Hand-over after the visit to the farm-machinery dealer. They sell to crop-spraying contractors and want a multirotor spraying drone for small, steep and wet fields where a tractor can't go. They expect 200 a year, each with its pilot's radio. It is a mid-priced product: contractors compare prices, but they won't accept a toy.

What they need:
- It carries 10 litres (10 kg) and sprays it all in one flight, at up to 3.5 bar, over a swath of at least 3 m from 2 m above the crop.
- It flies for 12 minutes while the tank empties, on two of the packs that the contractors already own: 22.2 V, 16 Ah, 195 x 76 x 65 mm, 1.95 kg each. Packs are changed at every landing.
- It travels in a van beside the water drum. Folded, it must fit 950 x 800 mm on the floor and 900 mm in height, and stand by itself.
- One person opens and folds it without tools and lifts it, so it weighs at most 18 kg with packs and no liquid.
- Open, the circle swept by its rotors is at most 2.2 m across, because it starts from farm tracks.
- If one motor stops with a full tank, it must come down under control.
- It takes 2 g when it lands full or is set down hard.
- It works outdoors in the wet, at 0 to 30 °C, in its own spray. Farm chemicals get on everything.

The maker is a small machine firm with CNC milling, turning, routing and sheet-metal work and an assembly bench. Within reach are suppliers of castings, forgings, composites, extrusions, mouldings in plastic and rubber, printed parts, springs, coatings and electronics, as well as the usual catalogues of drives and spray fittings.

## Design

**Weight, thrust and energy**

I plan for 14.0 kg ready to fly without liquid (14.9 kg with the 0.9 kg radio). Adding up estimates for the pieces gives nearer 15.5 kg, so I size everything for 25.5 kg full.

The packs in series give 44.4 V × 16 Ah = 710 Wh. Twelve minutes at 2,900 W, the hover power with the tank three quarters full, takes 580 Wh. That calls for large, slow rotors.

**Six rotors, not four**

Within a 2.2 m circle, four rotors could be about 860 mm across and six about 680 mm. The four have slightly more disc area, but a four-rotor machine that loses a motor falls. With six I can also stop the opposite motor, and four motors at 8 kg peak thrust still lift 32 kg. That takes 4 × 45 = 180 A; held to the fuse's 150 A they lift about 32 × (150/180)^⅔ = 28 kg, against 25.5 kg full. Heading control is then largely lost, but the machine can be held level and landed.

I don't need the full circle. Propellers of 584 mm with motors 667.5 mm from the centre sweep 1,919 mm and leave 83 mm between neighbouring discs. All six motors give 48 kg of peak thrust, 1.9 times the full weight, but only for seconds; held to the fuse's 150 A they lift about 48 × (150/270)^⅔ = 32 kg, 1.3 times the full weight.

**Arms that fold down**

Arms could swing sideways in the hub's plane. With hinges 208 mm from the centre and 459.5 mm from hinge to motor, an arm folded along the hub's side lies exactly over the next hinge. The arms would have to stack at different heights, so one kind of hinge wouldn't do and the open rotors wouldn't share a plane.

Arms that swing down pass each other freely. The front pair folds to 82.5°, the rear pair to 80°, and the side pair to 74°, where its motor boxes lie on the skids. The bundle is about 860 × 680 × 790 mm.

The blades must fold too. A rigid blade in line with its arm would reach 459.5 + 292 = 751 mm from a hinge that stands 563 mm above the floor.

Folded, the machine stands on strips under the two front motors and on pegs behind the two rear nozzles, all with rubber ends.

**A hinge that thrust closes**

Each pivot sits at the bottom of its fork, so thrust presses the arm's flange against the fork's face. With the pivot on top, the latch would carry the flight load.

At peak the moment is 8 × 9.81 × 0.4595 = 36 N m; I use 37. Over about 44 mm from pin to upper contact that is 840 N. The 5 mm hardened pin, in double shear, sees 22 MPa.

The latch only carries the arm's weight on the ground, about 160 N in a 2 g landing (0.9 kg × 19.6 m/s² × 0.4 m over 45 mm). Its hook has an eccentric face that wedges the arm tight 5° before the latch's stop, so wear is taken up. A thumb opens it.

The arm is 25 × 1 mm tube in 7075. At the socket's mouth, 78.5 N × 0.4135 m = 32 N m on 435 mm³ gives 75 MPa. Carbon tube of the same size would save about 0.2 kg over six arms, which the weight limit doesn't need. Slit clamps hold the tube, and a blind rivet in each side keeps the motor upright without crossing the bore, where the leads run.

**The hub as a shallow box**

Two 3 mm plates stand 42 mm apart with the forks between them. The 37 N m becomes 880 N in each plate, 220 N at each of four M3 screws. Carbon laminate is stiffer, but it conducts beside 44 V leads and would screen the radios above it from the pilot below. I take phenolic laminate and let the depth of the box give the stiffness. The plates and side panels are routed; forks, sockets and latches are milled from 6061. At 1,200 of each a year, casting tools aren't needed.

Foam walls behind the forks and a gasket under the dome hold spray back, but the floor stays open at its tie holes and round the leads in their grommets. The power board therefore needs a coating, which isn't in the model yet.

**Propellers**

A blade pulls with an estimated 1.7 kN at 6,000 rpm. Across the eye the nylon has about 90 mm², so 19 MPa on average and roughly three times that at the hole's edge. The nylon's fatigue strength when wet has to be tested before release. The blades are moulded in glass-filled nylon, 2,400 a year, round a brass eye that turns on a steel sleeve. The sleeve sits in both hub and cap, so the M4 screw through it isn't bent. A disc spring gives enough friction to hold a folded blade.

**Motor boxes**

The motor stands on an extruded channel with a 3 mm aluminium floor. The 60 A speed controller is screwed to that floor, which spreads its heat. Slots expose its base to outside air, and louvres and end holes air the box.

**Tank, packs and spray**

The tank hangs under the hub between the legs, with the packs in a trough in its top. Packs on the hub would sit 170 mm higher, and the machine would tip more easily on a slope. In the trough they are lifted over a low fence and drawn out to the rear.

The tank is rotationally moulded HDPE with a 4 mm wall: it resists farm chemicals, and the mould suits 200 a year. It should hold about 11.7 litres to the brim. At 2 g the tank with liquid, packs and pump pulls with 310 N, shared by four hangers on the legs. 78 N at 16 mm on each 25 × 5 mm tab gives 12 MPa; 6061 yields at about 250.

The bought pump gives up to 5 L/min and 3.5 bar. Four 110° nozzles at about 0.6 L/min each empty 10 litres in 4.2 minutes.

**Landing gear**

The legs are 20 × 1 mm tube, leaning outward to skids 632 mm apart. A full 2 g landing puts 125 N on each leg. Even without the brace, 125 N × 0.168 m on 270 mm³ gives 78 MPa; one leg alone would see about 310, and 7075 yields at about 500.

**Leads and hoses across the hinges**

The leads pass 18.5 mm above the pivot, so folding to 82.5° draws out about 2 × 18.5 × sin 41° = 24 mm. A tied loop in the hub supplies it, and an acetal liner guards the leads where they slide. Hoses pass beside the end of the pin.

Hover with a full tank draws about 75 A through a 150 A fuse.

**Assembly and service**

The tank gets its fittings and pump first. Legs, brace and hub floor then go together, and the leg clamps are tightened last so that the skids align themselves. Complete arms are pinned on afterwards. Under the dome a 150 mm hatchway lets the power board out. The flight controller rides on four soft balls at 25 Hz, well below the rotors' 67 Hz.

**Check against the brief**

- 10 litres in one flight: met by calculation, 4.2 minutes from an 11.7-litre tank. Up to 3.5 bar: not shown; the pump's curve must give that plus hose losses at 2.6 L/min, or the pump must change.
- Swath of 3 m: to be tested. The nozzles span 1.45 m before their fans spread, but rotor wash changes the pattern.
- 12 minutes: to be tested, also at 0 °C, where packs give less. The calculation leaves 18% in the packs; with the same reserve and a tank that stayed full it would be nearer 10 minutes.
- Given packs: met at their stated size, with only 1 mm free at each end, so a pack longer than 197 mm won't go in.
- Folded size: met with the legs as drawn, about 860 × 680 × 790 mm; still open with longer ones.
- Stands by itself: not safely with the legs as drawn, and to be tested on a wet van floor. Nothing locks the front and rear arms when folded; their rubber ends need a friction coefficient of about 0.14, and if they slip the machine drops about 150 mm onto its skids. The stance is only about 285 mm wide, so it should be strapped in the van.
- One person, no tools: not met with the legs as drawn, and to be tested with longer ones. No step takes a tool, but the folded arms reach up to 150 mm below the skids, so the machine has to be lifted or tilted while they swing. The legs must reach more than 150 mm further down, so that the skids carry the machine both while the arms swing and in the van, and the unlocked arms bear nothing. Leg stress, tipping on a slope, folded size, the side arms' rest on the skids and the side nozzles' spray past them then have to be worked out again.
- 18 kg: met, 14.0 kg planned and 15.5 kg estimated.
- Swept circle: met, 1.92 m.
- One motor out: to be tested. The flight controller must stop the opposite motor itself; if the spare lift proves too little, fuse, plugs and current limit must rise.
- 2 g: to be tested. The legs as drawn and the tank hangers hold by calculation; drop tests must cover the rest, open and folded.
- Wet, chemicals, 0 to 30 °C: to be tested. The motors are open, the motor boxes are vented, and polyurethane hose may swell in solvent-based products. The motors need coated windings and sealed bearings, the power board its coating, and the hoses a material rated for such products.
- Mid price: not costed.

Other trade-offs: all six motors at peak draw 270 A, which the fuse bears only for seconds. If it blows in flight the machine falls, so a current sensor on the power board reads the total, and the flight controller is set to cut it back to 150 A, twice what hover takes, before that happens. This still needs a test with one motor out and a full tank, where the limit leaves only about a tenth of lift to spare. Pulling a battery plug is the only hard isolation. At 25.5 kg full the machine is just over the 25 kg line that many licence classes use. The dealer must say whether contractors may fly that; if not, over 0.5 kg has to come off.

I haven't yet put the longer legs into the model that follows, and I won't release it without them.

design.py (build123d, millimetres) builds the pieces and their assembly, and ends with product, the parts list, where each made piece names the folder of its shop programs. Its other words: bodies: what moves as one, the first standing still; joins: how the copies of a body hold; joints: a tree, each at 0 in the pose drawn; stops: copies that meet at the end of a range; springs: their two ends; cables: drawn only; order: each copy with the way it comes from, and how far; show: about six seconds of the product at work; beside: lies by the product; yearly: how many are made in a year; spec: the ratings, loads, sizes and flows of such a product; drives: what moves each axis; tools: tool points with their payload; balances: it walks, flies, swims or balances; tolerances: datums, sizes and fits that matter, by piece. Part 1 of 4:

FILE: design.py
"""Folding 10 litre spraying hexacopter, folded for transport. The nose is -y."""
import math
from functools import cache

from build123d import *


# Layout
ROTOR_R = 667.5
HEADINGS = (0, 60, 120, 180, 240, 300)
HUB_Z, HUB_T, HUB_GAP, PLATE_T = 562, 3, 42, 2
HUB_FLOOR, HUB_ROOF, HUB_TOP = HUB_Z + HUB_T, HUB_Z + HUB_T + HUB_GAP, HUB_Z + 2 * HUB_T + HUB_GAP
PIVOT_R, PIVOT_Z = 208, 563
AXIS_Z = 23  # arm tube above its pivot
MOTOR_X = ROTOR_R - PIVOT_R
FOLD_STOP, FOLD_REAR = 82.5, 80

# Threads: pitch, tap drill, clearance hole
PITCH = {3: 0.5, 4: 0.7, 6: 1}
CORE = {3: 2.5, 4: 3.3, 6: 5}
CLEAR = {3: 3.4, 4: 4.5}
TAP_DEPTH, DRILL_ON = 8, 1.5
SINK_D = 6.8  # countersink for ISO 10642 M3

# Hub
HUB_FLAT, CORNER_W, PLATE_CORNER = 176, 44, 3
PANEL_R, PANEL_L, TAB_L, TAB_AT, TAB_ROOT, TAB_LEAD = 172, 128, 10, 42, 1.1, 1
SLOT_W, SLOT_OVER, WALL_PLAY = PLATE_T + 0.2, 1.6, 0.3
SPACER_D, SPACER_R = 6, 116
SEAL_T, SEAL_W, SEAL_SQUEEZE, SEAL_HOLE = 8, 110, 1, 8.5  # a foam wall behind each fork shuts the bay from panel to panel
DOME_GASKET_R, DOME_GASKET_T, DOME_GASKET_SET = 109, 2, 1.4
ANCHOR_R, ANCHOR_Y, TIE_W, TIE_T, LOOP_R, LOOP_D = 104, 4.7, 2.5, 1, 130, 36  # each arm's leads are tied to the floor, whose tie holes drain it, and make a loop
DOME_Y, DOME_R, DOME_H, DOME_WALL, DOME_BRIM, DOME_RIM = 20, 110, 107, 1.7, 1.25, 121
HATCH_R, HATCH_PLAY, WELL_D, WINDOW_D = 75, 0.5, 44, 26  # the board and its plugs come out through a hatch under the dome
WINDOWS, NOTCHES = ((-62, 86), (62, 86)), (232, 308)  # cable ways and vents
FUSE_Y, FUSE_STUD, FUSE_SEAT, FUSE_T, LUG_T, LUG_L = 90, 15, 8, 0.7, 1.5, 24
POWER_HOLES, LINK_HOLES, PUMP_HOLE, LEAD_D = ((28, 140), (-28, 140)), ((46, 140), (-46, 140)), (-84, -24), 6  # each with a grommet
LEAD_HOLES = (*POWER_HOLES, *LINK_HOLES, PUMP_HOLE)
GROMMET_HOLE, GROMMET_T, GROMMET_BORE, GROMMET_OD, GROMMET_F, GROMMET_H, GROMMET_SKIN, MAST_LEAD_D = 12, 3, 8, 16, 2, 7, 1, 2.5
MAST_AT = ((-58, -102), (58, -102))
MAST_HOLES = [(x - 7, y - 19) for x, y in MAST_AT]
MAST_FOOT_D, MAST_FOOT_T, MAST_BASE_D, MAST_BASE_H, MAST_D, MAST_L, MAST_GRIP = 22, 3, 12, 36, 4, 142, 14
CUP_D, CUP_NECK, CUP_H, CUP_GRIP = 20, 8, 12, 8
TRAY_W, TRAY_L, TRAY_T, DAMPER_AT = 84, 96, 3, (34, 32)
DAMPER_H, DAMPER_D, DAMPER_WALL, DAMPER_HOLE, DAMPER_HEAD, DAMPER_BORE = 12, 14, 1, 7, 9, 3.5  # 0.5 N/mm each under 84 g: 25 Hz, against rotors at 67 Hz and more
BOARD_FLAT, BOARD_T, BOARD_POST_R, BOARD_POSTS = 62, 2, 60, (30, 150, 210, 330)
BATTERY_PADS, BATTERY_HOLE, OUTLET_PLUGS = (10, 27), 4.8, (10, -48)  # on both sides of x = 0
SENSOR_AT, SENSOR_W, SENSOR_L, SENSOR_H = (14, 6), 14, 20, 7  # reads the total current beside the plus pad
POST_M, POST_L, POST_AF, POST_DEPTH = 3, 10, 5.5, 5.0
PILLAR_L, PILLAR_STUD, PILLAR_DEPTH = HUB_GAP - POST_L - BOARD_T, 6, 6
SOCKET_L, SOCKET_W, SOCKET_H, SOCKET_PINS, SOCKET_PIN_D = 17, 15.5, 8.4, (-15, 3.6), 2.7  # XT60

# Hinge; x runs out along the level arm from the pivot, z up
FORK_W, FORK_BACK, FORK_HEAD, FORK_CHIN, FORK_CROWN, FORK_GAP = 42, 40, 12, 9, 48.5, 32.4
FORK_LOW, FORK_HIGH = HUB_FLOOR - PIVOT_Z, HUB_ROOF - PIVOT_Z
FORK_SCREWS = [(x, y) for x in (-19, -34) for y in (-16.5, 16.5)]
FORK_ROOM_W, FORK_ROOM_TOP, FORK_BRIDGE, FORK_RECESS, FORK_R = 24, 29.5, 24, 7, 3.5  # inside
LUG_R, LUG_BLEND, LUG_ROOM, LUG_ROOM_TOP, PIN_D, BUSH_D, BUSH_L, BUSH_FLANGE = 6.5, 4.2, 13, 11, 5, 7, 5, 11
HEEL_L, HEEL_PAD, HEEL_TIP, HEEL_RELIEF = 30, 8, 3.5, 0.4
PIN_END, CLIP_D, CLIP_T, CLIP_GROOVE, CLIP_SPAN = 2, 4, 0.7, 0.75, FORK_W + 0.3
CABLE_BORE, CABLE_MOUTH, LINER_D, LINER_T, CLAMP_BORE, LEAD_Z = 18, 1, 21, 1, 22, 18.5
FLANGE_W, FLANGE_T, LIP_T, LIP_ROOT, LIP_TOP, LIP_BREAK = 30, 7, 4, 40, 46, 1
SOCKET_END, SOCKET_SCREWS, SOCKET_RIVET = 46, (18, 39), 28
LATCH_X, LATCH_Z, LATCH_W, LATCH_BOSS, LATCH_FLOOR, LATCH_OPEN = -6, 43.5, 18, 4.5, 5, 30
LATCH_TAIL, LATCH_UNDER, LATCH_BACK, LATCH_THROAT, LATCH_TIP, LATCH_CORNER = 17, 4.1, 8.5, 3.3, 2.5, 2.1
LATCH_WINDOW_AT, LATCH_WINDOW = (11.5, 9.5), (11, 4.6)
LATCH_SHUT, HOOK_WEDGE, HOOK_OFFSET = 5, 8, 1.5  # the hook's face is eccentric: it wedges the arm tight 5 degrees short of its stop, and follows wear
SPRING_X, SPRING_D, SPRING_WIRE, SPRING_L, SPRING_FREE, SPRING_HOLE, SPRING_SEAT = -11, 8, 0.9, 19, 26, 8.6, 3  # the latch's seat is deep enough to keep the coils apart when it is wide open

# Slit clamps
CLAMP_WALL, CLAMP_PLAY, GLUE_PLAY, EAR_W, EAR_H, EAR_SCREW, SLIT_W, SAW_D = 2.5, 0.05, 0.2, 12, 6.5, 3.3, 1.5, 25
RIVET_FLATS, EAR_BLEND, SPOT_D = 28, 6.2, 6
RIVET_D, RIVET_HOLE, RIVET_GRIP, RIVET_HEAD, RIVET_BULB = 3.2, 3.3, 2.7, 6.7, 4.6  # a rivet in each side swells in its hole and keeps the motor upright; nothing crosses the bore

ARM_D, TUBE_WALL, ARM_START, ARM_END, TIE_X = 25, 1, FLANGE_T + LINER_T, 400, 210
COLLAR_X, COLLAR_SCREWS, COLLAR_RIVET = 365, (371, 388), 379
BOX_X, BOX_FLANGE, BOX_END, BOX_W, BOX_H, BOX_SKIN, BLOCK_T, BLOCK_R = 402, 6, 492, 44, 30, 3, 10, 2
BOX_WALL, BOX_PLAY, BOX_EDGE, GROOVE_W, GROOVE_DEPTH = 2, 0.2, 1, 2, 0.8
BOX_LOW, BOX_HIGH, BLOCK_W = AXIS_Z - BOX_H / 2, AXIS_Z + BOX_H / 2, BOX_W - 2 * (BOX_WALL + BOX_PLAY)
BOX_SCREW_Y = 15
BOX_SCREWS = [(x, y) for x in (BOX_X + BLOCK_T / 2, BOX_END - BLOCK_T / 2) for y in (-BOX_SCREW_Y, BOX_SCREW_Y)]
LOUVRE_X, LOUVRE_W, LOUVRE_PITCH, LOUVRE_SLANT, LOUVRE_LENGTHS, BREATHERS, BREATHER_D = 424, 3, 5, 45, (12, 18, 12), (458, 472), 6
GRILLE_L, GRILLE_W, GRILLE_PITCH, GRILLE_SLOTS = 20, 2.5, 5, 12
FOOT_W, FOOT_TAPER = 38, 14
SHOE_L, SHOE_WALL, SHOE_GRIP = 14, 1.5, 0.3  # rubber keeps the folded front arms from skating
MOTOR_D, MOTOR_H, MOTOR_BASE, MOTOR_BASE_T, MOTOR_SEAT, MOTOR_SEAT_H, MOTOR_PCD = 68, 31, 52, 5, 22, 4, 30
STATOR_D, STATOR_H, SHAFT_D, PILOT_D, BEARING_D, BEARING_W = 62, 15, 8, 4, 16, 5  # 6215 motor on 688 bearings
MOTOR_Z, PHASE_X = BOX_HIGH + BOX_SKIN, 421
ESC_X, ESC_L, ESC_W, ESC_H, ESC_THREAD = 416, 62, 38, 15, 6  # screwed to the floor on thermal paste, so the whole box is its heat sink
ESC_MIDDLE, ESC_SCREWS = ESC_X + ESC_L / 2, [(x, y) for x in (-24, 24) for y in (-BOX_SCREW_Y, BOX_SCREW_Y)]
FLOOR_SCREWS = BOX_SCREWS + [(ESC_MIDDLE + x, y) for x, y in ESC_SCREWS]

# Blades are paired by weight to 0.05 g, and each propeller is balanced as a whole before it goes on its motor.
PROP_R, PROP_PITCH, BLADE_PIVOT, BLADE_STOW = 292, 203, 24, 92
PROP_HUB_W, PROP_HUB_T, PROP_CAP_T, PROP_SCREW, PROP_HEAD_HOLE, BELL_THREAD, STOP_L, STOP_H = 20, 8, 4, 7, 6.5, 7.5, 28, 14
ROOT_R, ROOT_T, ROOT_WEB, ROOT_RIB, EDGE_T = 14, 6.4, 4.1, 1.8, 0.9  # 1.7 kN at 6000 rpm gives 55 MPa at the edge of the eye
ROOT_REACH, ROOT_END = 44, (-1, 2.2)
BLADE_PIN, BLADE_PIN_PLAY, BLADE_PIN_BORE, BLADE_PIN_SEAT, EYE_D, EYE_PLAY, EYE_GROOVE = 8, 0.03, 4.3, 2, 11, 0.05, (2, 0.4)  # a brass eye turns on a steel sleeve
WASHER_D, WASHER_BORE, WASHER_T, DISC_BORE, DISC_T, DISC_H = 16, 8.4, 1.6, 8.2, 0.4, 0.65  # the disc spring is 0.9 high when free, and presses with 130 N
PROP_GAP, BLADE_Z = WASHER_T + ROOT_T + DISC_H, PROP_HUB_T + WASHER_T + ROOT_T / 2
CHORD_STATIONS = (0, 0.04, 0.13, 0.3, 0.5, 0.7, 0.87, 1)
# radius, leading edge, trailing edge, thickness, share of the pitch angle
BLADE_ROWS = [(28, 11, -11, 3.9, 0), (40, 10.5, -11, 3.9, 0), (52, 11.5, -13.5, 4.2, 0.22), (66, 14, -20, 4.4, 0.55), (82, 16.5, -26, 4.4, 0.85), (100, 17, -27, 4.2, 1), (125, 16, -26, 3.9, 1),
              (155, 14.5, -24, 3.5, 1), (185, 13, -21, 3.1, 1), (215, 11, -18, 2.7, 1), (245, 9, -15, 2.3, 1), (270, 7.5, -12, 1.9, 1), (284, 6, -9.5, 1.6, 1), (PROP_R, 2.5, -6, 1.3, 1)]

# Nozzles
STEM_Z, STEM_D, STEM_L, STEM_STUD, STEM_NECK, TOMMY_D, TOMMY_IN = 14, 10, 36, 9, 1.5, 3, 4.5
NOZZLE_X, INLET_Z, INLET_AT, NOZZLE_CAP_Z, NOZZLE_TIP_Z, NOZZLE_THREAD, STUB_L, STUB_THREAD = 516, -25, 24, -74, -100, 9, 19, 15
INLET_D, INLET_PITCH, INLET_THREAD = 9.728, 0.907, 6  # G1/8
PEG_D, PEG_STUD, PEG_TIP_D, PEG_TIP_L, PEG_TIP_END = 11, 13.5, 14, 11, 3

# Landing gear
LEG_D, LEG_LEAN, LEG_Y, SKID_X, SKID_Z, SKID_L = 20, 26, 62, 316, 170, 472
BRACE_D, BRACE_Z = 16, 233
SLEEVE_D, SLEEVE_FROM, SLEEVE_L, RING_D, RING_T, RUBBER_GRIP = 37, 120, 110, 35, 6, 0.8
SLEEVE_GROOVES, SLEEVE_GROOVE_R, SLEEVE_GROOVE_DEPTH = 6, 5, 1.2
WEDGE_L, WEDGE_W, WEDGE_FACE, LEG_SEAT, LEG_SOCKET_END, LEG_SOCKET_SCREW = 44, 28, 18, 12, 52, 44
WEDGE_SCREWS = [(u, y) for u in (-15, 15) for y in (-10, 10)]
TEE_FLOOR, TEE_BRANCH = 1.5, 22
HANGER_Z, HANGER_L, HANGER_T, HANGER_SCREW_X, HANGER_TAB = 504, 18, 5, 129, 10
HANGER_HOLE = 9  # room for the tank's shrinkage; a spanner reaches the bolts, and the tank then comes out rearward

# Tank: height, half width, front, rear, corner radius
TANK_ROWS = [(292, 80, -116, 104, 24), (308, 98, -132, 119, 26), (330, 114, -143, 130, 26), (360, 130, -149, 137, 26), (398, 143, -152, 142, 26), (438, 151, -153.5, 145, 26), (478, 153, -154, 147, 26)]
TANK_LOW, TANK_PART, TANK_TOP, TANK_WALL, TANK_KEEL = TANK_ROWS[0][0], TANK_ROWS[-1][0], 487, 4, 16
SHOULDER_ROWS = [(TANK_PART, 0), (481.5, 0.8), (484.5, 2.8), (TANK_TOP, 7)]  # height, how far the edge has drawn in
SPOUT_X, SPOUT_Y, SPOUT_ROOT = 194, 108, 96
SPOUT_ROWS = [(432, 170, 11), (436, 187, 18), (445, 204, 25), (459, 218, 30), (TANK_PART, 226, 32)]  # height, reach, half width
BROW_W, BROW_OUT, BROW_Z = 130, 6, 464
NECK_D, NECK_H, NECK_PITCH, NECK_WALL, NECK_FOOT, RELIEF_L = 52, 23, 2, 6, 2, 4  # threaded necks are welded in, not moulded on
OUTLET_Y, OUTLET_D, OUTLET_H, PILOT_STEP, STRAINER_D, STRAINER_RIM = 55, 42, 15, 3.5, 44, 3
CAP_WALL, CAP_DEPTH, CAP_TOP, OUTLET_CAP_DEPTH, OUTLET_CAP_TOP, GASKET_T, GASKET_SET, VENT_D = 4, 20, 3, 12, 9, 2, 1.6, 4  # gaskets and vents
FOAM_GASKET_T, FOAM_GASKET_SET = 3, 2  # the filler caps seal on closed-cell foam, so that a hand frees them
FLUTES, FLUTE_D, FLUTE_DEPTH, FLUTE_L = 12, 8, 1.4, 16
PORT_D, PORT_PITCH, PORT_L = 13.157, 1.337, 7  # G1/4
TROUGH_W, TROUGH_Y, TROUGH_Z, TROUGH_DRAFT = 168, -62, 432, 4
PACK_W, PACK_L, PACK_H, PACK_Y = 76, 195, 65, 46
DECK_T, PAD_T, DECK_RISE, DECK_SCREWS = 3, 2, 3, [(x, y) for x in (-62, 62) for y in (-30, 112)]
STRAP_W, STRAP_T, STRAP_Y = 20, 1.5, (30, 90)
FENCE_L, FENCE_H, FENCE_PLAY, FENCE_EDGE, FENCE_TABS, FENCE_TAB_L = 140, 10, 1, 5, (-48, 0, 48), 24  # the packs drop between two fences
# Self-tapping inserts: outside, its pitch, length, hole, moulded hole; the small holes are drilled to size
INSERTS = {3: (5, 0.5, 6, 4.4, 3), 4: (6.5, 0.75, 8, 5.8, 4.4), 6: (10, 1.5, 14, 8.8, 8.8)}
INSERT_ROOM = 1.5
PUMP_Y, PUMP_Z, PUMP_SCREWS = -45, 266, [(x, y) for x in (-40, 5) for y in (-74, -16)]
PUMP_BACK, PUMP_JOINT, PUMP_FRONT, PUMP_D, PUMP_PORT_X, PUMP_PORT, PUMP_FOOT_T = -58, 20, 68, 44, 56, 36, 3
SWITCH_L, SWITCH_W, SWITCH_H = 16, 18, 30
HEAD_SCREWS = [(PUMP_Y + y, PUMP_Z + z) for y in (-13, 13) for z in (-13, 13)]
MAIN_HOSE_D, FEED_HOSE_D, HOSE_D, HOSE_GRIP, HOSE_BITE = 12, 8, 6, 10, 0.2  # a fitting's seal and collet squeeze its hose

RADIO_AT, RADIO_TURN, RADIO_DEPTH = (-322, -650), -24, 60

LOW, HIGH = (Align.CENTER, Align.CENTER, Align.MIN), (Align.CENTER, Align.CENTER, Align.MAX)
CUT = Mode.SUBTRACT


def sin(a):
    return math.sin(math.radians(a))


def cos(a):
    return math.cos(math.radians(a))


def polar(r, a, x=0, y=0):
    return x + r * cos(a), y + r * sin(a)


def turned(x, y, a):
    return x * cos(a) - y * sin(a), x * sin(a) + y * cos(a)


def leg_x(z):
    return SKID_X - (z - SKID_Z) * sin(LEG_LEAN) / cos(LEG_LEAN)


SKID_OUT, SKID_DOWN = SKID_X - PIVOT_R, PIVOT_Z - SKID_Z
FOLD_SIDE = math.degrees(math.atan2(SKID_DOWN, SKID_OUT) + math.asin((BOX_LOW - BOX_SKIN - LEG_D / 2) / math.hypot(SKID_OUT, SKID_DOWN)))  # the motor box lies on the skid
FOLDS = (FOLD_SIDE, FOLD_REAR, FOLD_REAR, FOLD_SIDE, FOLD_STOP, FOLD_STOP)
FOOT_END = round((PIVOT_Z - BOX_SKIN / 2 - SHOE_WALL + (BOX_LOW - BOX_SKIN / 2) * cos(FOLD_STOP)) / sin(FOLD_STOP), 1)
PEG_L = round((PIVOT_Z + INLET_Z * cos(FOLD_REAR)) / sin(FOLD_REAR) - 0.8 - NOZZLE_X - STUB_L - PEG_TIP_END, 1)
LEG_L = (HUB_Z - SKID_Z) / cos(LEG_LEAN) - LEG_SEAT - LEG_D / 2 - TEE_FLOOR
RAIL_L = 2 * (LEG_Y - LEG_D / 2 - TEE_FLOOR)
BRACE_L = 2 * (leg_x(BRACE_Z) - BRACE_D / 2 - TEE_FLOOR)
PLATE_SCREWS = [turned(PIVOT_R + x, y, a) for a in HEADINGS for x, y in FORK_SCREWS]
SPACERS = [polar(SPACER_R, a + 30, 0, DOME_Y) for a in HEADINGS]
ANCHORS = [turned(ANCHOR_R, y, a) for a in HEADINGS for y in (-ANCHOR_Y, ANCHOR_Y)]
CORNERS = [(-1, -1), (-1, 1), (1, -1), (1, 1)]
LEG_SCREWS = [(i * (leg_x(HUB_Z) + u), j * LEG_Y + y) for i, j in CORNERS for u, y in WEDGE_SCREWS]
HANGER_SCREWS = [(i * HANGER_SCREW_X, j * LEG_Y) for i, j in CORNERS]
DAMPERS = [(i * DAMPER_AT[0], j * DAMPER_AT[1]) for i, j in CORNERS]
POSTS = [polar(BOARD_POST_R, a) for a in BOARD_POSTS]
FUSE_STUDS = [(side * FUSE_STUD, FUSE_Y) for side in (1, -1)]
MOTOR_SCREWS = [polar(MOTOR_PCD / 2, a) for a in (45, 135, 225, 315)]


def facing(at, way):
    """A place whose z axis points the given way."""
    return Location(Plane(origin=at, z_dir=way))


def rod(d, a, b, mode=Mode.ADD):
    """A cylinder from a to b in the part being built."""
    a, b = Vector(a), Vector(b)
    add(Solid.make_cylinder(d / 2, (b - a).length, Plane(origin=a, z_dir=b - a)), mode=mode)


def block(a, b, mode=Mode.ADD):
    """A box between two corners in the part being built."""
    low = Vector(*map(min, a, b))
    add(Solid.make_box(*(Vector(*map(max, a, b)) - low), Plane(low)), mode=mode)


def tapped(m, at, way, depth=TAP_DEPTH):
    """A blind thread with its tap drill running on."""
    rod(m, at, Vector(at) + Vector(way) * depth, CUT)
    rod(CORE[m], at, Vector(at) + Vector(way) * (depth + DRILL_ON), CUT)


def spun(profile):
    """A solid of revolution about z from (radius, height) corners."""
    with BuildPart() as part:
        with BuildSketch(Plane.XZ):
            Polygon(*profile, align=None)
        revolve(axis=Axis.Z)
    return part.part


def tube(d, wall, length):
    with BuildPart() as part:
        with BuildSketch():
            Circle(d / 2)
            Circle(d / 2 - wall, mode=CUT)
        extrude(amount=length)
    return part.part


def clamp_section(d, flats=None):
    """The section of a slit clamp for a tube of diameter d, with its ear below."""
    with BuildSketch() as section:
        Circle(d / 2 + CLAMP_WALL - (0.5 if flats else 0))
        Rectangle(EAR_W, d / 2 + EAR_H, align=(Align.CENTER, Align.MAX))
        fillet([v for v in section.vertices() if -d / 2 - EAR_H + 0.1 < v.Y < -0.1], EAR_BLEND)
        if flats:
            Rectangle(flats, 3 * d, mode=Mode.INTERSECT)
    return section.sketch


def slit_centre(d):
    """How far the slitting saw's arbor stays from the tube's axis."""
    return d / 2 - 1 + SAW_D / 2


def clamp_cuts(d, z, x0, x1, screws, side=-1):
    """The sawn slit from x0 to x1 and the clamp screws' holes, in an ear on that side of an axis at height z."""
    with BuildSketch(Plane.XZ, mode=Mode.PRIVATE) as slit:
        with Locations(((x0 + x1) / 2, z + side * slit_centre(d))):
            SlotCenterToCenter(abs(x1 - x0), SAW_D)
    extrude(slit.sketch, amount=SLIT_W / 2, both=True, mode=CUT)
    for x in screws:
        at = z + side * (d / 2 + EAR_SCREW)
        rod(CLEAR[3], (x, -EAR_W / 2, at), (x, 0, at), CUT)
        rod(3, (x, 0, at), (x, EAR_W / 2, at), CUT)
        for y in (-1, 1):
            rod(SPOT_D if y < 0 else 3, (x, y * EAR_W / 2, at), (x, y * d, at), CUT)


def mouth(d, at, way, size=0.5):
    """A lead-in chamfer at the mouth of a bore."""
    add(Solid.make_cone(d / 2 + size, d / 2 - size, 2 * size, Plane(origin=at, z_dir=way)), mode=CUT)


def countersink(at, way):
    add(Solid.make_cone(SINK_D / 2, 1, SINK_D / 2 - 1, Plane(origin=at, z_dir=way)), mode=CUT)


# ---------------------------------------------------------------- hub

def hub_outline():
    with BuildSketch() as outline:
        RegularPolygon(HUB_FLAT, 6, major_radius=False)
        with PolarLocations(PIVOT_R - FORK_HEAD - 0.2, 6):
            Rectangle(FORK_BACK, CORNER_W, align=(Align.MAX, Align.CENTER))
            Rectangle(FORK_BACK, CORNER_W, align=(Align.MIN, Align.CENTER), mode=CUT)
        fillet(outline.vertices(), PLATE_CORNER)
        with PolarLocations(PANEL_R, 6, 30):
            with Locations((0, -TAB_AT), (0, TAB_AT)):
                SlotOverall(TAB_L + SLOT_OVER, SLOT_W, rotation=90, mode=CUT)
        with Locations(*PLATE_SCREWS, *SPACERS):
            Circle(CLEAR[3] / 2, mode=CUT)
    return outline.sketch


def make_bottom_plate():
    outline = hub_outline()
    with BuildPart() as plate:
        with BuildSketch():
            add(outline)
            with Locations(*LEG_SCREWS, *POSTS, *ANCHORS):
                Circle(CLEAR[3] / 2, mode=CUT)
            with Locations(*LEAD_HOLES):
                Circle(GROMMET_HOLE / 2, mode=CUT)
        extrude(amount=HUB_T)
        for p in PLATE_SCREWS:
            countersink((*p, 0), (0, 0, 1))
    return plate.part


def make_top_plate():
    outline = hub_outline()
    with BuildPart() as plate:
        with BuildSketch():
            add(outline)
            with PolarLocations(PIVOT_R, 6):
                RectangleRounded(2 * FORK_BRIDGE + 4, LATCH_W + 2, PLATE_CORNER, mode=CUT)
            Circle(HATCH_R, mode=CUT)
            for d, places in ((WINDOW_D, WINDOWS), (CLEAR[3], FUSE_STUDS), (CLEAR[4], MAST_AT), (GROMMET_HOLE, MAST_HOLES)):
                with Locations(*places):
                    Circle(d / 2, mode=CUT)
        extrude(amount=HUB_T)
    return plate.part


def make_hatch():
    with BuildPart() as hatch:
        with BuildSketch():
            Circle(HATCH_R - HATCH_PLAY)
            Circle(WELL_D / 2, mode=CUT)
            with Locations(*[polar(HATCH_R, a) for a in NOTCHES]):
                Circle(WINDOW_D / 2, mode=CUT)
            with Locations(*POSTS):
                Circle(CLEAR[3] / 2, mode=CUT)
            with Locations(*DAMPERS):
                Circle(DAMPER_HOLE / 2, mode=CUT)
        extrude(amount=HUB_T)
    return hatch.part


def tabbed(length, height, tabs, tab_l, tab_h, sides=(-1, 1)):
    """A wall with pointed tabs along its lower or both long edges; they are bonded into their slots with epoxy."""
    with BuildPart() as wall:
        with BuildSketch() as outline:
            Rectangle(length, height)
            with Locations(*[(x, side * height / 2) for x in tabs for side in sides]):
                Rectangle(tab_l, 2 * tab_h)
                with GridLocations(tab_l + 2 * TAB_ROOT, 0, 2, 1):
                    Circle(TAB_ROOT, mode=CUT)
            chamfer([v for v in outline.vertices() if abs(v.Y) > height / 2 + tab_h - 0.01], TAB_LEAD)
        extrude(amount=PLATE_T)
    return wall.part


def make_side_panel():
    return tabbed(PANEL_L, HUB_GAP - WALL_PLAY, (-TAB_AT, TAB_AT), TAB_L, HUB_T - 0.2)


SEAL_HOLE_Z = LEAD_Z - (FORK_LOW + FORK_HIGH) / 2


def make_corner_seal():
    """Closed-cell foam, stuck to the back of a fork; its hole stretches over the motor plug and closes round the leads."""
    with BuildPart() as seal:
        with BuildSketch():
            Rectangle(SEAL_W, HUB_GAP + 2 * SEAL_SQUEEZE)
            with Locations((0, SEAL_HOLE_Z)):
                Circle(SEAL_HOLE / 2, mode=CUT)
        extrude(amount=SEAL_T)
    return seal.part


def make_hub_spacer():
    with BuildPart() as spacer:
        Cylinder(SPACER_D / 2, HUB_GAP, align=LOW)
        chamfer(spacer.edges().filter_by(GeomType.CIRCLE), 0.3)
        tapped(3, (0, 0, 0), (0, 0, 1))
        tapped(3, (0, 0, HUB_GAP), (0, 0, -1))
    return spacer.part


def dome_form(wall, brim=0):
    """The dome's solid form, that far outside its tool."""
    with BuildPart() as form:
        with BuildSketch(Plane.XZ) as section:
            with Locations((0, DOME_H - DOME_R)):
                Circle(DOME_R - DOME_WALL + wall)
            with Locations((0, brim)):
                Rectangle(2 * DOME_R, 2 * DOME_R, align=(Align.MIN, Align.MIN), mode=Mode.INTERSECT)
                Rectangle(1.5 * DOME_RIM, 12, align=(Align.MIN, Align.MAX))
            fillet([v for v in section.vertices() if abs(v.Y - brim) < 0.01 and DOME_R / 2 < v.X < DOME_RIM], 4 - wall / 2)
        revolve(axis=Axis.Z)
    return form.part


def make_dome():
    outside, inside = dome_form(DOME_WALL, DOME_BRIM), dome_form(0)
    with BuildPart() as dome:
        add(outside)
        add(inside, mode=CUT)
        Cylinder(DOME_RIM, DOME_H + 1, align=LOW, mode=Mode.INTERSECT)
        with PolarLocations(SPACER_R, 6, 30):
            Cylinder(CLEAR[3] / 2, 4 * DOME_WALL, mode=CUT)
    return dome.part


def make_dome_gasket():
    with BuildPart() as gasket:
        with BuildSketch():
            Circle(DOME_RIM)
            Circle(DOME_GASKET_R, mode=CUT)
            with PolarLocations(SPACER_R, 6, 30):
                Circle(CLEAR[3] / 2, mode=CUT)
        extrude(amount=DOME_GASKET_T)
    return gasket.part


def make_controller_tray():
    with BuildPart() as tray:
        with BuildSketch():
            RectangleRounded(TRAY_W, TRAY_L, 8)
            with Locations(*DAMPERS):
                Circle(DAMPER_HOLE / 2, mode=CUT)
            with Locations((0, -TRAY_L / 2 + 9), (0, TRAY_L / 2 - 9)):
                SlotOverall(44, 10, mode=CUT)
        extrude(amount=TRAY_T)
    return tray.part


def make_power_board():
    with BuildPart() as board:
        with BuildSketch():
            RegularPolygon(BOARD_FLAT, 6, major_radius=False, rotation=30)
            with Locations(*POSTS):
                Circle(1.6, mode=CUT)
            with Locations(BATTERY_PADS, (-BATTERY_PADS[0], BATTERY_PADS[1])):
                Circle(BATTERY_HOLE / 2, mode=CUT)
            with PolarLocations(BOARD_FLAT + SOCKET_PINS[0], 6):
                with Locations((0, -SOCKET_PINS[1]), (0, SOCKET_PINS[1])):
                    Circle(SOCKET_PIN_D / 2, mode=CUT)
        extrude(amount=BOARD_T)
    return board.part


MAST_BASE = [(MAST_FOOT_D / 2, 0), (MAST_FOOT_D / 2, MAST_FOOT_T), (MAST_BASE_D / 2, MAST_FOOT_T + 3), (MAST_BASE_D / 2, MAST_BASE_H - 6), (MAST_BASE_D / 2 - 2, MAST_BASE_H)]
MAST_CUP = [(CUP_D / 2, 0), (CUP_D / 2, 2), (CUP_NECK / 2, 7), (CUP_NECK / 2, CUP_H - 0.5), (CUP_NECK / 2 - 0.5, CUP_H)]


def make_mast_base():
    body = spun([(0, 0), *MAST_BASE, (0, MAST_BASE_H)])
    with BuildPart() as base:
        add(body)
        tapped(4, (0, 0, 0), (0, 0, 1), TAP_DEPTH + 2)
        rod(MAST_D + GLUE_PLAY, (0, 0, MAST_BASE_H - MAST_GRIP), (0, 0, MAST_BASE_H), CUT)
    return base.part


def make_mast_rod():
    with BuildPart() as mast:
        Cylinder(MAST_D / 2, MAST_L, align=LOW)
    return mast.part


def make_mast_cup():
    body = spun([(0, 0), *MAST_CUP, (0, CUP_H)])
    with BuildPart() as cup:
        add(body)
        rod(MAST_D + GLUE_PLAY, (0, 0, CUP_H - CUP_GRIP), (0, 0, CUP_H), CUT)
    return cup.part


# ---------------------------------------------------------------- hinge

def make_hinge_fork():
    with BuildPart() as fork:
        with BuildSketch(Plane.XZ) as side:
            Polygon((-FORK_BACK, FORK_LOW), (-FORK_HEAD, FORK_LOW), (-FORK_HEAD, -FORK_CHIN), (LUG_R, -FORK_CHIN), (LUG_R, LUG_R), (0, LUG_R), (0, FORK_CROWN),
                    (-FORK_HEAD, FORK_CROWN), (-FORK_HEAD, FORK_HIGH), (-FORK_BACK, FORK_HIGH), align=None)
            fillet(side.vertices().group_by(Axis.X)[-1], 4)
            fillet(side.vertices().group_by(Axis.Y)[-1].sort_by(Axis.X)[-1], 2)
        extrude(amount=FORK_W / 2, both=True)
        for way in (1, -1):
            with BuildSketch(Plane.XZ.offset(way * FORK_W / 2)) as recess:
                Polygon((-37, 13), (-5, 13), (-5, 33), (-24, 33), align=None)
                fillet(recess.vertices(), FORK_R)
            extrude(amount=-way * FORK_RECESS, mode=CUT)
        with BuildSketch(Plane.XY.offset(FORK_ROOM_TOP)):
            with Locations((-FORK_HEAD, 0)):
                RectangleRounded(FORK_BACK, FORK_ROOM_W, 5.5, align=(Align.MAX, Align.CENTER))
        extrude(amount=-FORK_ROOM_TOP, mode=CUT)
        with BuildSketch(Plane.XY.offset(FORK_HIGH)):
            with Locations((-FORK_BRIDGE, 0)):
                RectangleRounded(FORK_BACK, FORK_ROOM_W, 5.5, align=(Align.MAX, Align.CENTER))
        extrude(amount=FORK_ROOM_TOP - FORK_HIGH, mode=CUT)
        with BuildSketch(Plane.YZ.offset(-LUG_ROOM)):
            with Locations((0, LUG_ROOM_TOP)):
                RectangleRounded(FORK_GAP, FORK_BACK, FORK_R, align=(Align.CENTER, Align.MAX))
        extrude(amount=LUG_ROOM + LUG_R, mode=CUT)
        block((-FORK_BACK, -LATCH_W / 2 - 0.2, LATCH_Z - LATCH_FLOOR), (0, LATCH_W / 2 + 0.2, FORK_CROWN), CUT)
        rod(CABLE_BORE, (-FORK_HEAD - 1, 0, AXIS_Z - 1.5), (0, 0, AXIS_Z - 1.5), CUT)
        mouth(CABLE_BORE, (0, 0, AXIS_Z - 1.5), (-1, 0, 0), CABLE_MOUTH)
        rod(PIN_D, (0, -FORK_W, 0), (0, FORK_W, 0), CUT)
        rod(PIN_D, (LATCH_X, -FORK_W, LATCH_Z), (LATCH_X, FORK_W, LATCH_Z), CUT)
        rod(SPRING_HOLE, (LATCH_X + SPRING_X, 0, SPRING_FOOT), (LATCH_X + SPRING_X, 0, FORK_HIGH), CUT)
        for x, y in FORK_SCREWS:
            tapped(3, (x, y, FORK_LOW), (0, 0, 1))
            tapped(3, (x, y, FORK_HIGH), (0, 0, -1))
    return fork.part


SPRING_FOOT = LATCH_Z + LATCH_UNDER + SPRING_SEAT - SPRING_L
# The socket's heel lands under the hub when the arm is folded right down.
HEEL = [turned(-x, HUB_Z - PIVOT_Z - z, FOLD_STOP) for x, z in ((FORK_HEAD - 2, HEEL_RELIEF), (HEEL_L - HEEL_PAD, 0), (HEEL_L, 0), (HEEL_L, HEEL_TIP))]
SOCKET_SLIT = (FLANGE_T + SAW_D / 2 + 0.5, SOCKET_END)


def make_arm_socket():
    section = clamp_section(ARM_D, RIVET_FLATS)
    with BuildPart() as socket:
        with BuildSketch(Plane.XZ) as side:
            Circle(LUG_R)
            Polygon((-LUG_R / 2, -LUG_R * cos(30)), *HEEL, (FLANGE_T, -HEEL_L / 2), (FLANGE_T, LIP_ROOT), (LIP_T, LIP_ROOT), (LIP_T, LIP_TOP - LIP_BREAK), (LIP_T - LIP_BREAK, LIP_TOP),
                    (1.5, LIP_TOP), (0, LIP_TOP - 1.5), (0, 0), align=None)
            for corner in ((0, LUG_R), HEEL[0]):
                fillet(side.vertices().sort_by_distance((*corner, 0))[0], LUG_BLEND)
        extrude(amount=FLANGE_W / 2, both=True)
        with BuildSketch(Plane.YZ.offset(FLANGE_T)):
            with Locations((0, AXIS_Z)):
                add(section)
        extrude(amount=SOCKET_END - FLANGE_T)
        rod(ARM_D + CLAMP_PLAY, (FLANGE_T, 0, AXIS_Z), (SOCKET_END, 0, AXIS_Z), CUT)
        mouth(ARM_D, (SOCKET_END, 0, AXIS_Z), (-1, 0, 0))
        rod(LINER_D, (0, 0, AXIS_Z), (SOCKET_END, 0, AXIS_Z), CUT)
        rod(BUSH_D, (0, -FLANGE_W, 0), (0, FLANGE_W, 0), CUT)
        rod(RIVET_HOLE, (SOCKET_RIVET, -FLANGE_W, AXIS_Z), (SOCKET_RIVET, FLANGE_W, AXIS_Z), CUT)
        clamp_cuts(ARM_D, AXIS_Z, *SOCKET_SLIT, SOCKET_SCREWS)
    return socket.part


LINER = [(LINER_D / 2 - 0.05, 0.5 - FLANGE_T), (LINER_D / 2 - 0.05, 0), (ARM_D / 2 - 0.1, 0), (ARM_D / 2 - 0.1, LINER_T)]


def make_cable_liner():
    """Guards the leads where they slide in the socket; the tube's end traps its flange."""
    return spun([(CABLE_BORE / 2, LINER[0][1]), *LINER, (CABLE_BORE / 2, LINER_T)])


# The hook's face is an arc through the point where it meets the lip's edge when shut.
HOOK_BITE = turned(LIP_T - LATCH_X, LIP_TOP - LIP_BREAK - LATCH_Z, -LATCH_SHUT)
HOOK_CENTRE = turned(0, -HOOK_OFFSET, math.degrees(math.atan2(HOOK_BITE[1], HOOK_BITE[0])) - HOOK_WEDGE)
HOOK_R = math.dist(HOOK_BITE, HOOK_CENTRE)


def hook_point(z):
    return HOOK_CENTRE[0] + math.sqrt(HOOK_R ** 2 - (z - HOOK_CENTRE[1]) ** 2), z


def make_latch():
    throat, crook, tip = -LATCH_X - 0.5, hook_point(LATCH_THROAT), hook_point(-LATCH_TIP)
    with BuildPart() as latch:
        with BuildSketch(Plane.XZ) as side:
            with BuildLine():
                Polyline(tip, (20, -4.5), (33, 1), (46, 12), (46, 15), (34, 12), (25, 5), (13, 18), (1, 12), (-4, LATCH_BACK), (-LATCH_TAIL, LATCH_BACK), (-LATCH_TAIL, LATCH_UNDER), (-LATCH_BOSS, LATCH_UNDER),
                         (-LATCH_BOSS, -2), (-2, -LATCH_BOSS), (1, -LATCH_FLOOR), (3, -LATCH_FLOOR), (throat, 1), (throat, LATCH_THROAT), crook)
                ThreePointArc(crook, HOOK_BITE, tip)
            make_face()
            corner = lambda x, z: side.vertices().sort_by_distance((x, z, 0))[0]
            for x, z, r in ((-LATCH_BOSS, LATCH_UNDER, LATCH_CORNER), (throat, LATCH_THROAT, LATCH_CORNER), (*crook, LATCH_CORNER), (20, -4.5, 10), (33, 1, 20), (25, 5, 5), (13, 18, 7), (-4, LATCH_BACK, 5), (34, 12, 8),
                            (46, 15, 1), (46, 12, 1), (-LATCH_TAIL, LATCH_BACK, 2)):
                fillet(corner(x, z), r)
            Circle(PIN_D / 2, mode=CUT)
            with Locations(LATCH_WINDOW_AT):
                SlotOverall(*LATCH_WINDOW, mode=CUT)
        extrude(amount=LATCH_W / 2, both=True)
        rod(SPRING_HOLE, (SPRING_X, 0, 0), (SPRING_X, 0, LATCH_UNDER + SPRING_SEAT), CUT)
    return latch.part


PIN_L, PIN_R = CLIP_SPAN + 2 * (CLIP_GROOVE + PIN_END), PIN_D / 2 - 0.02


def make_hinge_pin():
    end = [(0, 0), (PIN_R - 0.5, 0), (PIN_R, 0.5), (PIN_R, PIN_END), (CLIP_D / 2, PIN_END), (CLIP_D / 2, PIN_END + CLIP_GROOVE), (PIN_R, PIN_END + CLIP_GROOVE)]
    return spun(end + [(r, PIN_L - z) for r, z in end[::-1]])


def make_latch_spring():
    return tube(SPRING_D, SPRING_WIRE, SPRING_L)


# ---------------------------------------------------------------- arm

def make_arm_tube():
    body = tube(ARM_D, TUBE_WALL, ARM_END - ARM_START)
    with BuildPart() as arm:
        add(body)
        for x in (SOCKET_RIVET, COLLAR_RIVET):
            rod(RIVET_HOLE, (0, -ARM_D, x - ARM_START), (0, ARM_D, x - ARM_START), CUT)
    return arm.part


COLLAR_END, GROOVE_X = BOX_X - BOX_FLANGE, BOX_X - BOX_FLANGE / 2
COLLAR_SLIT = (COLLAR_X, COLLAR_END - SAW_D / 2 - 0.5)


def make_motor_clamp():
    section = clamp_section(ARM_D, RIVET_FLATS)
    with BuildPart() as clamp:
        with BuildSketch(Plane.YZ.offset(COLLAR_X)):
            with Locations((0, AXIS_Z)):
                add(section)
        extrude(amount=COLLAR_END - COLLAR_X)
        for x, length, w, h in ((COLLAR_END, BOX_FLANGE, BOX_W, BOX_H + 2 * BOX_SKIN), (BOX_X, BLOCK_T, BLOCK_W, BOX_H)):
            with BuildSketch(Plane.YZ.offset(x)):
                with Locations((0, AXIS_Z)):
                    RectangleRounded(w, h, BLOCK_R)
            extrude(amount=length)
        with BuildSketch(Plane.YZ.offset(GROOVE_X)):
            with Locations((0, AXIS_Z)):
                Rectangle(2 * BOX_W, 2 * BOX_W)
                RectangleRounded(BOX_W - 2 * GROOVE_DEPTH, BOX_H + 2 * (BOX_SKIN - GROOVE_DEPTH), BLOCK_R - GROOVE_DEPTH, mode=CUT)
        extrude(amount=GROOVE_W / 2, both=True, mode=CUT)
        rod(ARM_D + CLAMP_PLAY, (COLLAR_X, 0, AXIS_Z), (ARM_END, 0, AXIS_Z), CUT)
        mouth(ARM_D, (COLLAR_X, 0, AXIS_Z), (1, 0, 0))
        rod(CLAMP_BORE, (COLLAR_X, 0, AXIS_Z), (BOX_X + BLOCK_T, 0, AXIS_Z), CUT)
        rod(RIVET_HOLE, (COLLAR_RIVET, -BOX_W, AXIS_Z), (COLLAR_RIVET, BOX_W, AXIS_Z), CUT)
        clamp_cuts(ARM_D, AXIS_Z, *COLLAR_SLIT, COLLAR_SCREWS)
        for x, y in BOX_SCREWS[:2]:
            tapped(3, (x, y, BOX_LOW), (0, 0, 1))
            tapped(3, (x, y, BOX_HIGH), (0, 0, -1))
    return clamp.part


END_VENT_D, END_VENT_Z = 12, 28


def make_end_block():
    with BuildPart() as end:
        with BuildSketch(Plane.YZ.offset(BOX_END - BLOCK_T)):
            with Locations((0, AXIS_Z)):
                RectangleRounded(BLOCK_W, BOX_H, BLOCK_R)
            with Locations((0, STEM_Z)):
                Circle(3, mode=CUT)
            with Locations((0, END_VENT_Z)):
                Circle(END_VENT_D / 2, mode=CUT)  # airs the box
        extrude(amount=BLOCK_T)
        for x, y in BOX_SCREWS[2:]:
            tapped(3, (x, y, BOX_LOW), (0, 0, 1))
            tapped(3, (x, y, BOX_HIGH), (0, 0, -1))
    return end.part


MOUNT_START, MOUNT_SKIRT = BOX_X + BOX_PLAY, BOX_LOW + BOX_PLAY
MOUNT_HALF = [(BOX_W / 2 - BOX_WALL, BOX_HIGH), (BOX_W / 2 - BOX_WALL, MOUNT_SKIRT), (BOX_W / 2, MOUNT_SKIRT), (BOX_W / 2, MOTOR_Z - BOX_EDGE), (BOX_W / 2 - BOX_EDGE, MOTOR_Z)]
MOUNT_SECTION = MOUNT_HALF + [(-y, z) for y, z in MOUNT_HALF[::-1]]
LOUVRES = [(polar((k - 1) * LOUVRE_PITCH, LOUVRE_SLANT + 90, LOUVRE_X, AXIS_Z), length) for k, length in enumerate(LOUVRE_LENGTHS)]
MOUNT_SCREWS = BOX_SCREWS + [(MOTOR_X + x, y) for x, y in MOTOR_SCREWS]


def make_motor_mount():
    """Top and sides of the motor box: an extruded channel."""
    with BuildPart() as mount:
        with BuildSketch(Plane.YZ.offset(MOUNT_START)):
            Polygon(*MOUNT_SECTION, align=None)
        extrude(amount=BOX_END - MOUNT_START)
        with BuildSketch(Plane.XY.offset(BOX_HIGH)):
            for d, places in ((GROMMET_HOLE, [(PHASE_X, 0)]), (BEARING_D, [(MOTOR_X, 0)]), (CLEAR[3], MOUNT_SCREWS)):
                with Locations(*places):
                    Circle(d / 2)
        extrude(amount=BOX_SKIN, mode=CUT)
        with BuildSketch(Plane.XZ):
            for centre, length in LOUVRES:
                with Locations(centre):
                    SlotOverall(length, LOUVRE_W, rotation=LOUVRE_SLANT)
            with Locations(*[(x, AXIS_Z) for x in BREATHERS]):
                Circle(BREATHER_D / 2)
        extrude(amount=BOX_W, both=True, mode=CUT)
    return mount.part


def floor_plate(foot, drilled=True):
    with BuildPart() as plate:
        with BuildSketch() as shape:
            edge = [(MOUNT_START, BOX_W / 2), (BOX_END, BOX_W / 2)] + [(BOX_END + FOOT_TAPER, FOOT_W / 2), (FOOT_END, FOOT_W / 2)] * foot
            Polygon(*[(x, -y) for x, y in edge], *edge[::-1], align=None)
            ends = shape.vertices().group_by(Axis.X)
            fillet(ends[0] + ends[-1], BLOCK_R)
            with Locations((ESC_MIDDLE, 0)):
                with GridLocations(GRILLE_PITCH, 0, GRILLE_SLOTS, 1):
                    SlotOverall(GRILLE_L, GRILLE_W, rotation=90, mode=CUT)
        extrude(amount=BOX_SKIN)
        for x, y in FLOOR_SCREWS * drilled:
            rod(CLEAR[3], (x, y, 0), (x, y, BOX_SKIN), CUT)
            countersink((x, y, 0), (0, 0, 1))
    return plate.part


def make_mount_floor():
    return floor_plate(False)


def make_mount_foot():
    return floor_plate(True)


# ---------------------------------------------------------------- propeller

STOP_W = 2 * (BLADE_PIVOT - ROOT_R - 0.6)


def prop_bar(thickness, hole):
    with BuildPart() as bar:
        with BuildSketch() as outline:
            SlotCenterToCenter(2 * BLADE_PIVOT, PROP_HUB_W, rotation=90)
            RectangleRounded(STOP_L, STOP_W, 2)
            fillet([v for v in outline.vertices() if abs(abs(v.X) - PROP_HUB_W / 2) < 0.01 and abs(v.Y) < BLADE_PIVOT - 1], 1.6)
            with Locations((-PROP_SCREW, 0), (PROP_SCREW, 0)):
                Circle(hole / 2, mode=CUT)
        extrude(amount=thickness)
    return bar.part


def make_propeller_hub():
    bar = prop_bar(STOP_H, CLEAR[3])
    with BuildPart() as hub:
        add(bar)
        for side in (-1, 1):
            y = side * BLADE_PIVOT
            block((-STOP_L, side * STOP_W / 2, PROP_HUB_T), (STOP_L, 2 * y, STOP_H), CUT)
            rod(4, (0, y, 0), (0, y, PROP_HUB_T), CUT)
            rod(BLADE_PIN, (0, y, PROP_HUB_T - BLADE_PIN_SEAT), (0, y, PROP_HUB_T), CUT)
        rod(PILOT_D, (0, 0, 0), (0, 0, STOP_H), CUT)
    return hub.part


def make_propeller_cap():
    """Sits on the two sleeves; the screws to the motor go through its middle."""
    bar = prop_bar(PROP_CAP_T, PROP_HEAD_HOLE)
    with BuildPart() as cap:
        add(bar)
        with Locations((0, -BLADE_PIVOT), (0, BLADE_PIVOT)):
            Cylinder(CLEAR[4] / 2, PROP_CAP_T, align=LOW, mode=CUT)
            Cylinder(BLADE_PIN / 2, BLADE_PIN_SEAT, align=LOW, mode=CUT)
    return cap.part


BLADE_PIN_L, BLADE_PIN_R, BLADE_PIN_LEAD = PROP_GAP + 2 * BLADE_PIN_SEAT, (BLADE_PIN - BLADE_PIN_PLAY) / 2, 0.3


def make_blade_sleeve():
    end = [(BLADE_PIN_BORE / 2, 0), (BLADE_PIN_R - BLADE_PIN_LEAD, 0), (BLADE_PIN_R, BLADE_PIN_LEAD)]
    return spun(end + [(r, BLADE_PIN_L - z) for r, z in end[::-1]])


def make_blade_eye():
    """Stands in the blade's mould; the plastic locks into its groove."""
    width, depth = EYE_GROOVE
    end = [((BLADE_PIN + EYE_PLAY) / 2, ROOT_T / 2), (EYE_D / 2, ROOT_T / 2), (EYE_D / 2, width / 2), (EYE_D / 2 - depth, width / 2)]
    return spun(end + [(r, -z) for r, z in end[::-1]])


def camber(row, y):
    """Height of a blade section's middle line at y."""
    r, lead, trail, _, share = row
    u = (lead - y) / (lead - trail)
    return share * (y * PROP_PITCH / (2 * math.pi * r) + 0.16 * (lead - trail) * u * (1 - u))


def blade_section(row, hand):
    r, lead, trail, thick, share = row
    skins = []
    for side in (1, -1):
        points = []
        for u in CHORD_STATIONS:
            y = lead + (trail - lead) * u
            fat = math.sin(math.pi * u ** (1 - 0.4 * share)) ** (0.45 + 0.45 * share) if 0 < u < 1 else 0
            points.append(Vector(r - BLADE_PIVOT, hand * y, camber(row, y) + side * (EDGE_T + (thick - EDGE_T) * fat) / 2))
        skins.append(points)
    top, under = skins
    return Wire([Edge.make_spline(top, parameters=range(8)), Edge.make_line(top[-1], under[-1]), Edge.make_spline(under[::-1], parameters=range(8)), Edge.make_line(under[0], top[0])])


def blade_wing(hand):
    return Solid.make_loft([blade_section(row, hand) for row in BLADE_ROWS])


def blade_root():
    """A web round the eye, with a boss, and a rim that runs out in a V along the blade."""
    tangent, face = math.degrees(math.acos(ROOT_R / ROOT_REACH)), ROOT_T / 2
    with BuildPart() as root:
        with BuildSketch() as outline:
            Circle(ROOT_R)
            Polygon(polar(ROOT_R, -tangent), (ROOT_REACH, 0), polar(ROOT_R, tangent), align=None)
        extrude(amount=face, both=True)
        for side, end in zip((-1, 1), ROOT_END):
            with BuildSketch(Plane.XY.offset(side * face)):
                offset(outline.sketch, -ROOT_RIB)
                Circle(WASHER_D / 2, mode=CUT)
            extrude(amount=-side * (ROOT_T - ROOT_WEB) / 2, mode=CUT)
            with BuildSketch(Plane.XZ):
                Polygon((ROOT_R, side * face), (ROOT_REACH, side * face), (ROOT_REACH, end), align=None)
            extrude(amount=ROOT_R, both=True, mode=CUT)
    return root.part


@cache
def blade(hand):
    """Along +x from its pivot; hand 1 turns anticlockwise seen from above."""
    wing, root, eye = blade_wing(hand), blade_root(), make_blade_eye()
    with BuildPart() as part:
        add([wing, root])
        add(eye, mode=CUT)
        Cylinder(EYE_D / 2 - 1, ROOT_T, mode=CUT)
    return part.part


def make_blade_ccw():
    return blade(1)


def make_blade_cw():
    return blade(-1)


# ---------------------------------------------------------------- nozzle stems

def stud_end(d, length, stud):
    """A round bar with an M6 stud below z = 0."""
    body = spun([(0, -stud), (2.3, -stud), (3, 0.7 - stud), (3, -STEM_NECK), (2.3, -STEM_NECK), (2.3, 0), (d / 2, 0), (d / 2, length - 0.5), (d / 2 - 0.5, length), (0, length)])
    with BuildPart() as bar:
        add(body)
        rod(TOMMY_D, (0, -d, length - TOMMY_IN), (0, d, length - TOMMY_IN), CUT)  # takes the pin that tightens it
    return bar.part


def make_nozzle_stem():
    return stud_end(STEM_D - CLAMP_PLAY, STEM_L, STEM_STUD)

def make_rest_peg():
    return stud_end(PEG_D, PEG_L, PEG_STUD)


# ---------------------------------------------------------------- landing gear

def make_leg():
    return tube(LEG_D, TUBE_WALL, LEG_L)


def make_skid():
    return tube(LEG_D, TUBE_WALL, SKID_L)


def make_side_rail():
    return tube(BRACE_D, TUBE_WALL, RAIL_L)


def make_cross_brace():
    return tube(BRACE_D, TUBE_WALL, BRACE_L)


def make_skid_sleeve():
    with BuildPart() as sleeve:
        with BuildSketch(Plane.XZ):
            Polygon((LEG_D / 2, 0), (SLEEVE_D / 2, 0), (SLEEVE_D / 2, SLEEVE_L), (LEG_D / 2, SLEEVE_L), align=None)
            with Locations((SLEEVE_D / 2 + SLEEVE_GROOVE_R - SLEEVE_GROOVE_DEPTH, SLEEVE_L / 2)):
                with GridLocations(0, SLEEVE_L / (SLEEVE_GROOVES + 1), 1, SLEEVE_GROOVES):
                    Circle(SLEEVE_GROOVE_R, mode=CUT)
        revolve(axis=Axis.Z)
    return sleeve.part


def make_sleeve_ring():
    with BuildPart() as ring:
        Cone(RING_D / 2, RING_D / 2 - 0.3, RING_T, align=LOW)
        fillet(ring.edges().group_by(Axis.Z)[-1], 2.5)
        Cylinder((LEG_D - RUBBER_GRIP) / 2, RING_T, align=LOW, mode=CUT)
    return ring.part


def leaning(u, h):
    """Outward and upward from a point on a leg, as x along the leg and z across it."""
    return u * sin(LEG_LEAN) - h * cos(LEG_LEAN), u * cos(LEG_LEAN) + h * sin(LEG_LEAN)


PLUMB = (leaning(0, -1)[0], 0, leaning(0, -1)[1])
LEG_SLIT = (WEDGE_FACE + SAW_D / 2 + 0.5, LEG_SOCKET_END)


def make_leg_socket():
    section = clamp_section(LEG_D)
    inner, outer = leaning(-WEDGE_L / 2, 0), leaning(WEDGE_L / 2, 0)
    with BuildPart() as socket:
        with BuildSketch(Plane.XZ):
            Polygon(inner, (WEDGE_FACE, inner[1]), (WEDGE_FACE, outer[1]), outer, align=None)
        extrude(amount=WEDGE_W / 2, both=True)
        with BuildSketch(Plane.YZ.offset(WEDGE_FACE)):
            add(section)
        extrude(amount=LEG_SOCKET_END - WEDGE_FACE)
        rod(LEG_D + CLAMP_PLAY, (LEG_SEAT, 0, 0), (LEG_SOCKET_END, 0, 0), CUT)
        mouth(LEG_D, (LEG_SOCKET_END, 0, 0), (-1, 0, 0))
        clamp_cuts(LEG_D, 0, *LEG_SLIT, [LEG_SOCKET_SCREW])
        for u, y in WEDGE_SCREWS:
            x, z = leaning(u, 0)
            tapped(3, (x, y, z), PLUMB)
    return socket.part


HANGER_U, HANGER_H = HANGER_SCREW_X - leg_x(HANGER_Z), TANK_TOP - HANGER_Z


def make_tank_hanger():
    section, r = clamp_section(LEG_D), LEG_D / 2 + CLAMP_WALL
    tip = HANGER_U - HANGER_TAB
    knee = (HANGER_L / 2 + HANGER_H * cos(LEG_LEAN)) / sin(LEG_LEAN)
    with BuildPart() as hanger:
        with BuildSketch(Plane.YZ.offset(-HANGER_L / 2)):
            add(section, rotation=180)
            Rectangle(2 * r, 4 * r, align=(Align.CENTER, Align.MAX))
        extrude(amount=HANGER_L)
        with BuildSketch(Plane.XZ) as side:
            root = (-r - (HANGER_H + HANGER_T) * sin(LEG_LEAN)) / cos(LEG_LEAN)
            Polygon(leaning(tip, HANGER_H), leaning(knee, HANGER_H), (HANGER_L / 2, 2 * r), (-HANGER_L / 2, 2 * r), (-HANGER_L / 2, -r), leaning(root, HANGER_H + HANGER_T), leaning(tip, HANGER_H + HANGER_T), align=None)
            fillet(side.vertices().sort_by_distance((*leaning(root, HANGER_H + HANGER_T), 0))[0], 3.2)
        extrude(amount=r, both=True, mode=Mode.INTERSECT)
        rod(LEG_D + CLAMP_PLAY, (-HANGER_L, 0, 0), (HANGER_L, 0, 0), CUT)
        for end in (-1, 1):
            mouth(LEG_D, (end * HANGER_L / 2, 0, 0), (-end, 0, 0))
        clamp_cuts(LEG_D, 0, -HANGER_L, HANGER_L, [0], 1)
        x, z = leaning(HANGER_U, HANGER_H + HANGER_T)
        rod(HANGER_HOLE, (x, 0, z), Vector(x, 0, z) + Vector(PLUMB) * HANGER_T, CUT)
    return hanger.part


def tee_length(branch):
    return branch + 2 * CLAMP_WALL + 2


def tee(main, branch):
    """Clamps the main tube along x; the branch tube is bonded in along z."""
    section, r, half = clamp_section(main), main / 2 + CLAMP_WALL, tee_length(branch) / 2
    with BuildPart() as part:
        with BuildSketch(Plane.YZ):
            add(section)
            Rectangle(2 * r, r, align=(Align.CENTER, Align.MIN))
        extrude(amount=half, both=True)
        rod(branch + 2 * CLAMP_WALL - 0.6, (0, 0, r), (0, 0, r + TEE_BRANCH))
        rod(main + CLAMP_PLAY, (-half, 0, 0), (half, 0, 0), CUT)
        rod(branch + GLUE_PLAY, (0, 0, main / 2 + TEE_FLOOR), (0, 0, r + TEE_BRANCH), CUT)
        mouth(branch, (0, 0, r + TEE_BRANCH), (0, 0, -1))
        for end in (-1, 1):
            mouth(main, (end * half, 0, 0), (-end, 0, 0))
        clamp_cuts(main, 0, -half, half, [0])
    return part.part


def make_skid_tee():
    return tee(LEG_D, LEG_D)


def make_rail_tee():
    return tee(LEG_D, BRACE_D)


def make_brace_tee():
    return tee(BRACE_D, BRACE_D)


# ---------------------------------------------------------------- tank

def slab(z, x0, x1, y0, y1, r):
    with BuildSketch(Plane.XY.offset(z)) as section:
        with Locations(((x0 + x1) / 2, (y0 + y1) / 2)):
            RectangleRounded(x1 - x0, y1 - y0, r)
    return section.sketch.face().outer_wire()


def bowl(rows, wall, keel=0):
    """A loft up through rows (z, x0, x1, y0, y1, corner) and over the shoulder, that far inside the skin."""
    top = rows[-1]
    rows = rows + [(z, top[1] + d, top[2] - d, top[3] + d, top[4] - d, top[5] - d) for z, d in SHOULDER_ROWS[1:]]
    if wall:
        inner = []
        for k, row in enumerate(rows):
            a, b = rows[max(k - 1, 0)], rows[min(k + 1, len(rows) - 1)]
            slope = math.atan2(max(b[2] - a[2], a[1] - b[1], key=abs), b[0] - a[0])
            lift, step = (1, 0.4) if k == 0 else (-1, 0.3) if k == len(rows) - 1 else (math.sin(slope), math.cos(slope))
            d = wall * step
            inner.append((row[0] + wall * lift, row[1] + d, row[2] - d, row[3] + d, row[4] - d, row[5] - d))
        rows = inner
    split = len(rows) - len(SHOULDER_ROWS)
    belly = Solid.make_loft([slab(*r) for r in rows[:split + 1]])
    if keel:
        belly = belly.fillet(keel - wall, belly.edges().group_by(Axis.Z)[0])
    return belly.fuse(Solid.make_loft([slab(*r) for r in rows[split:]]))
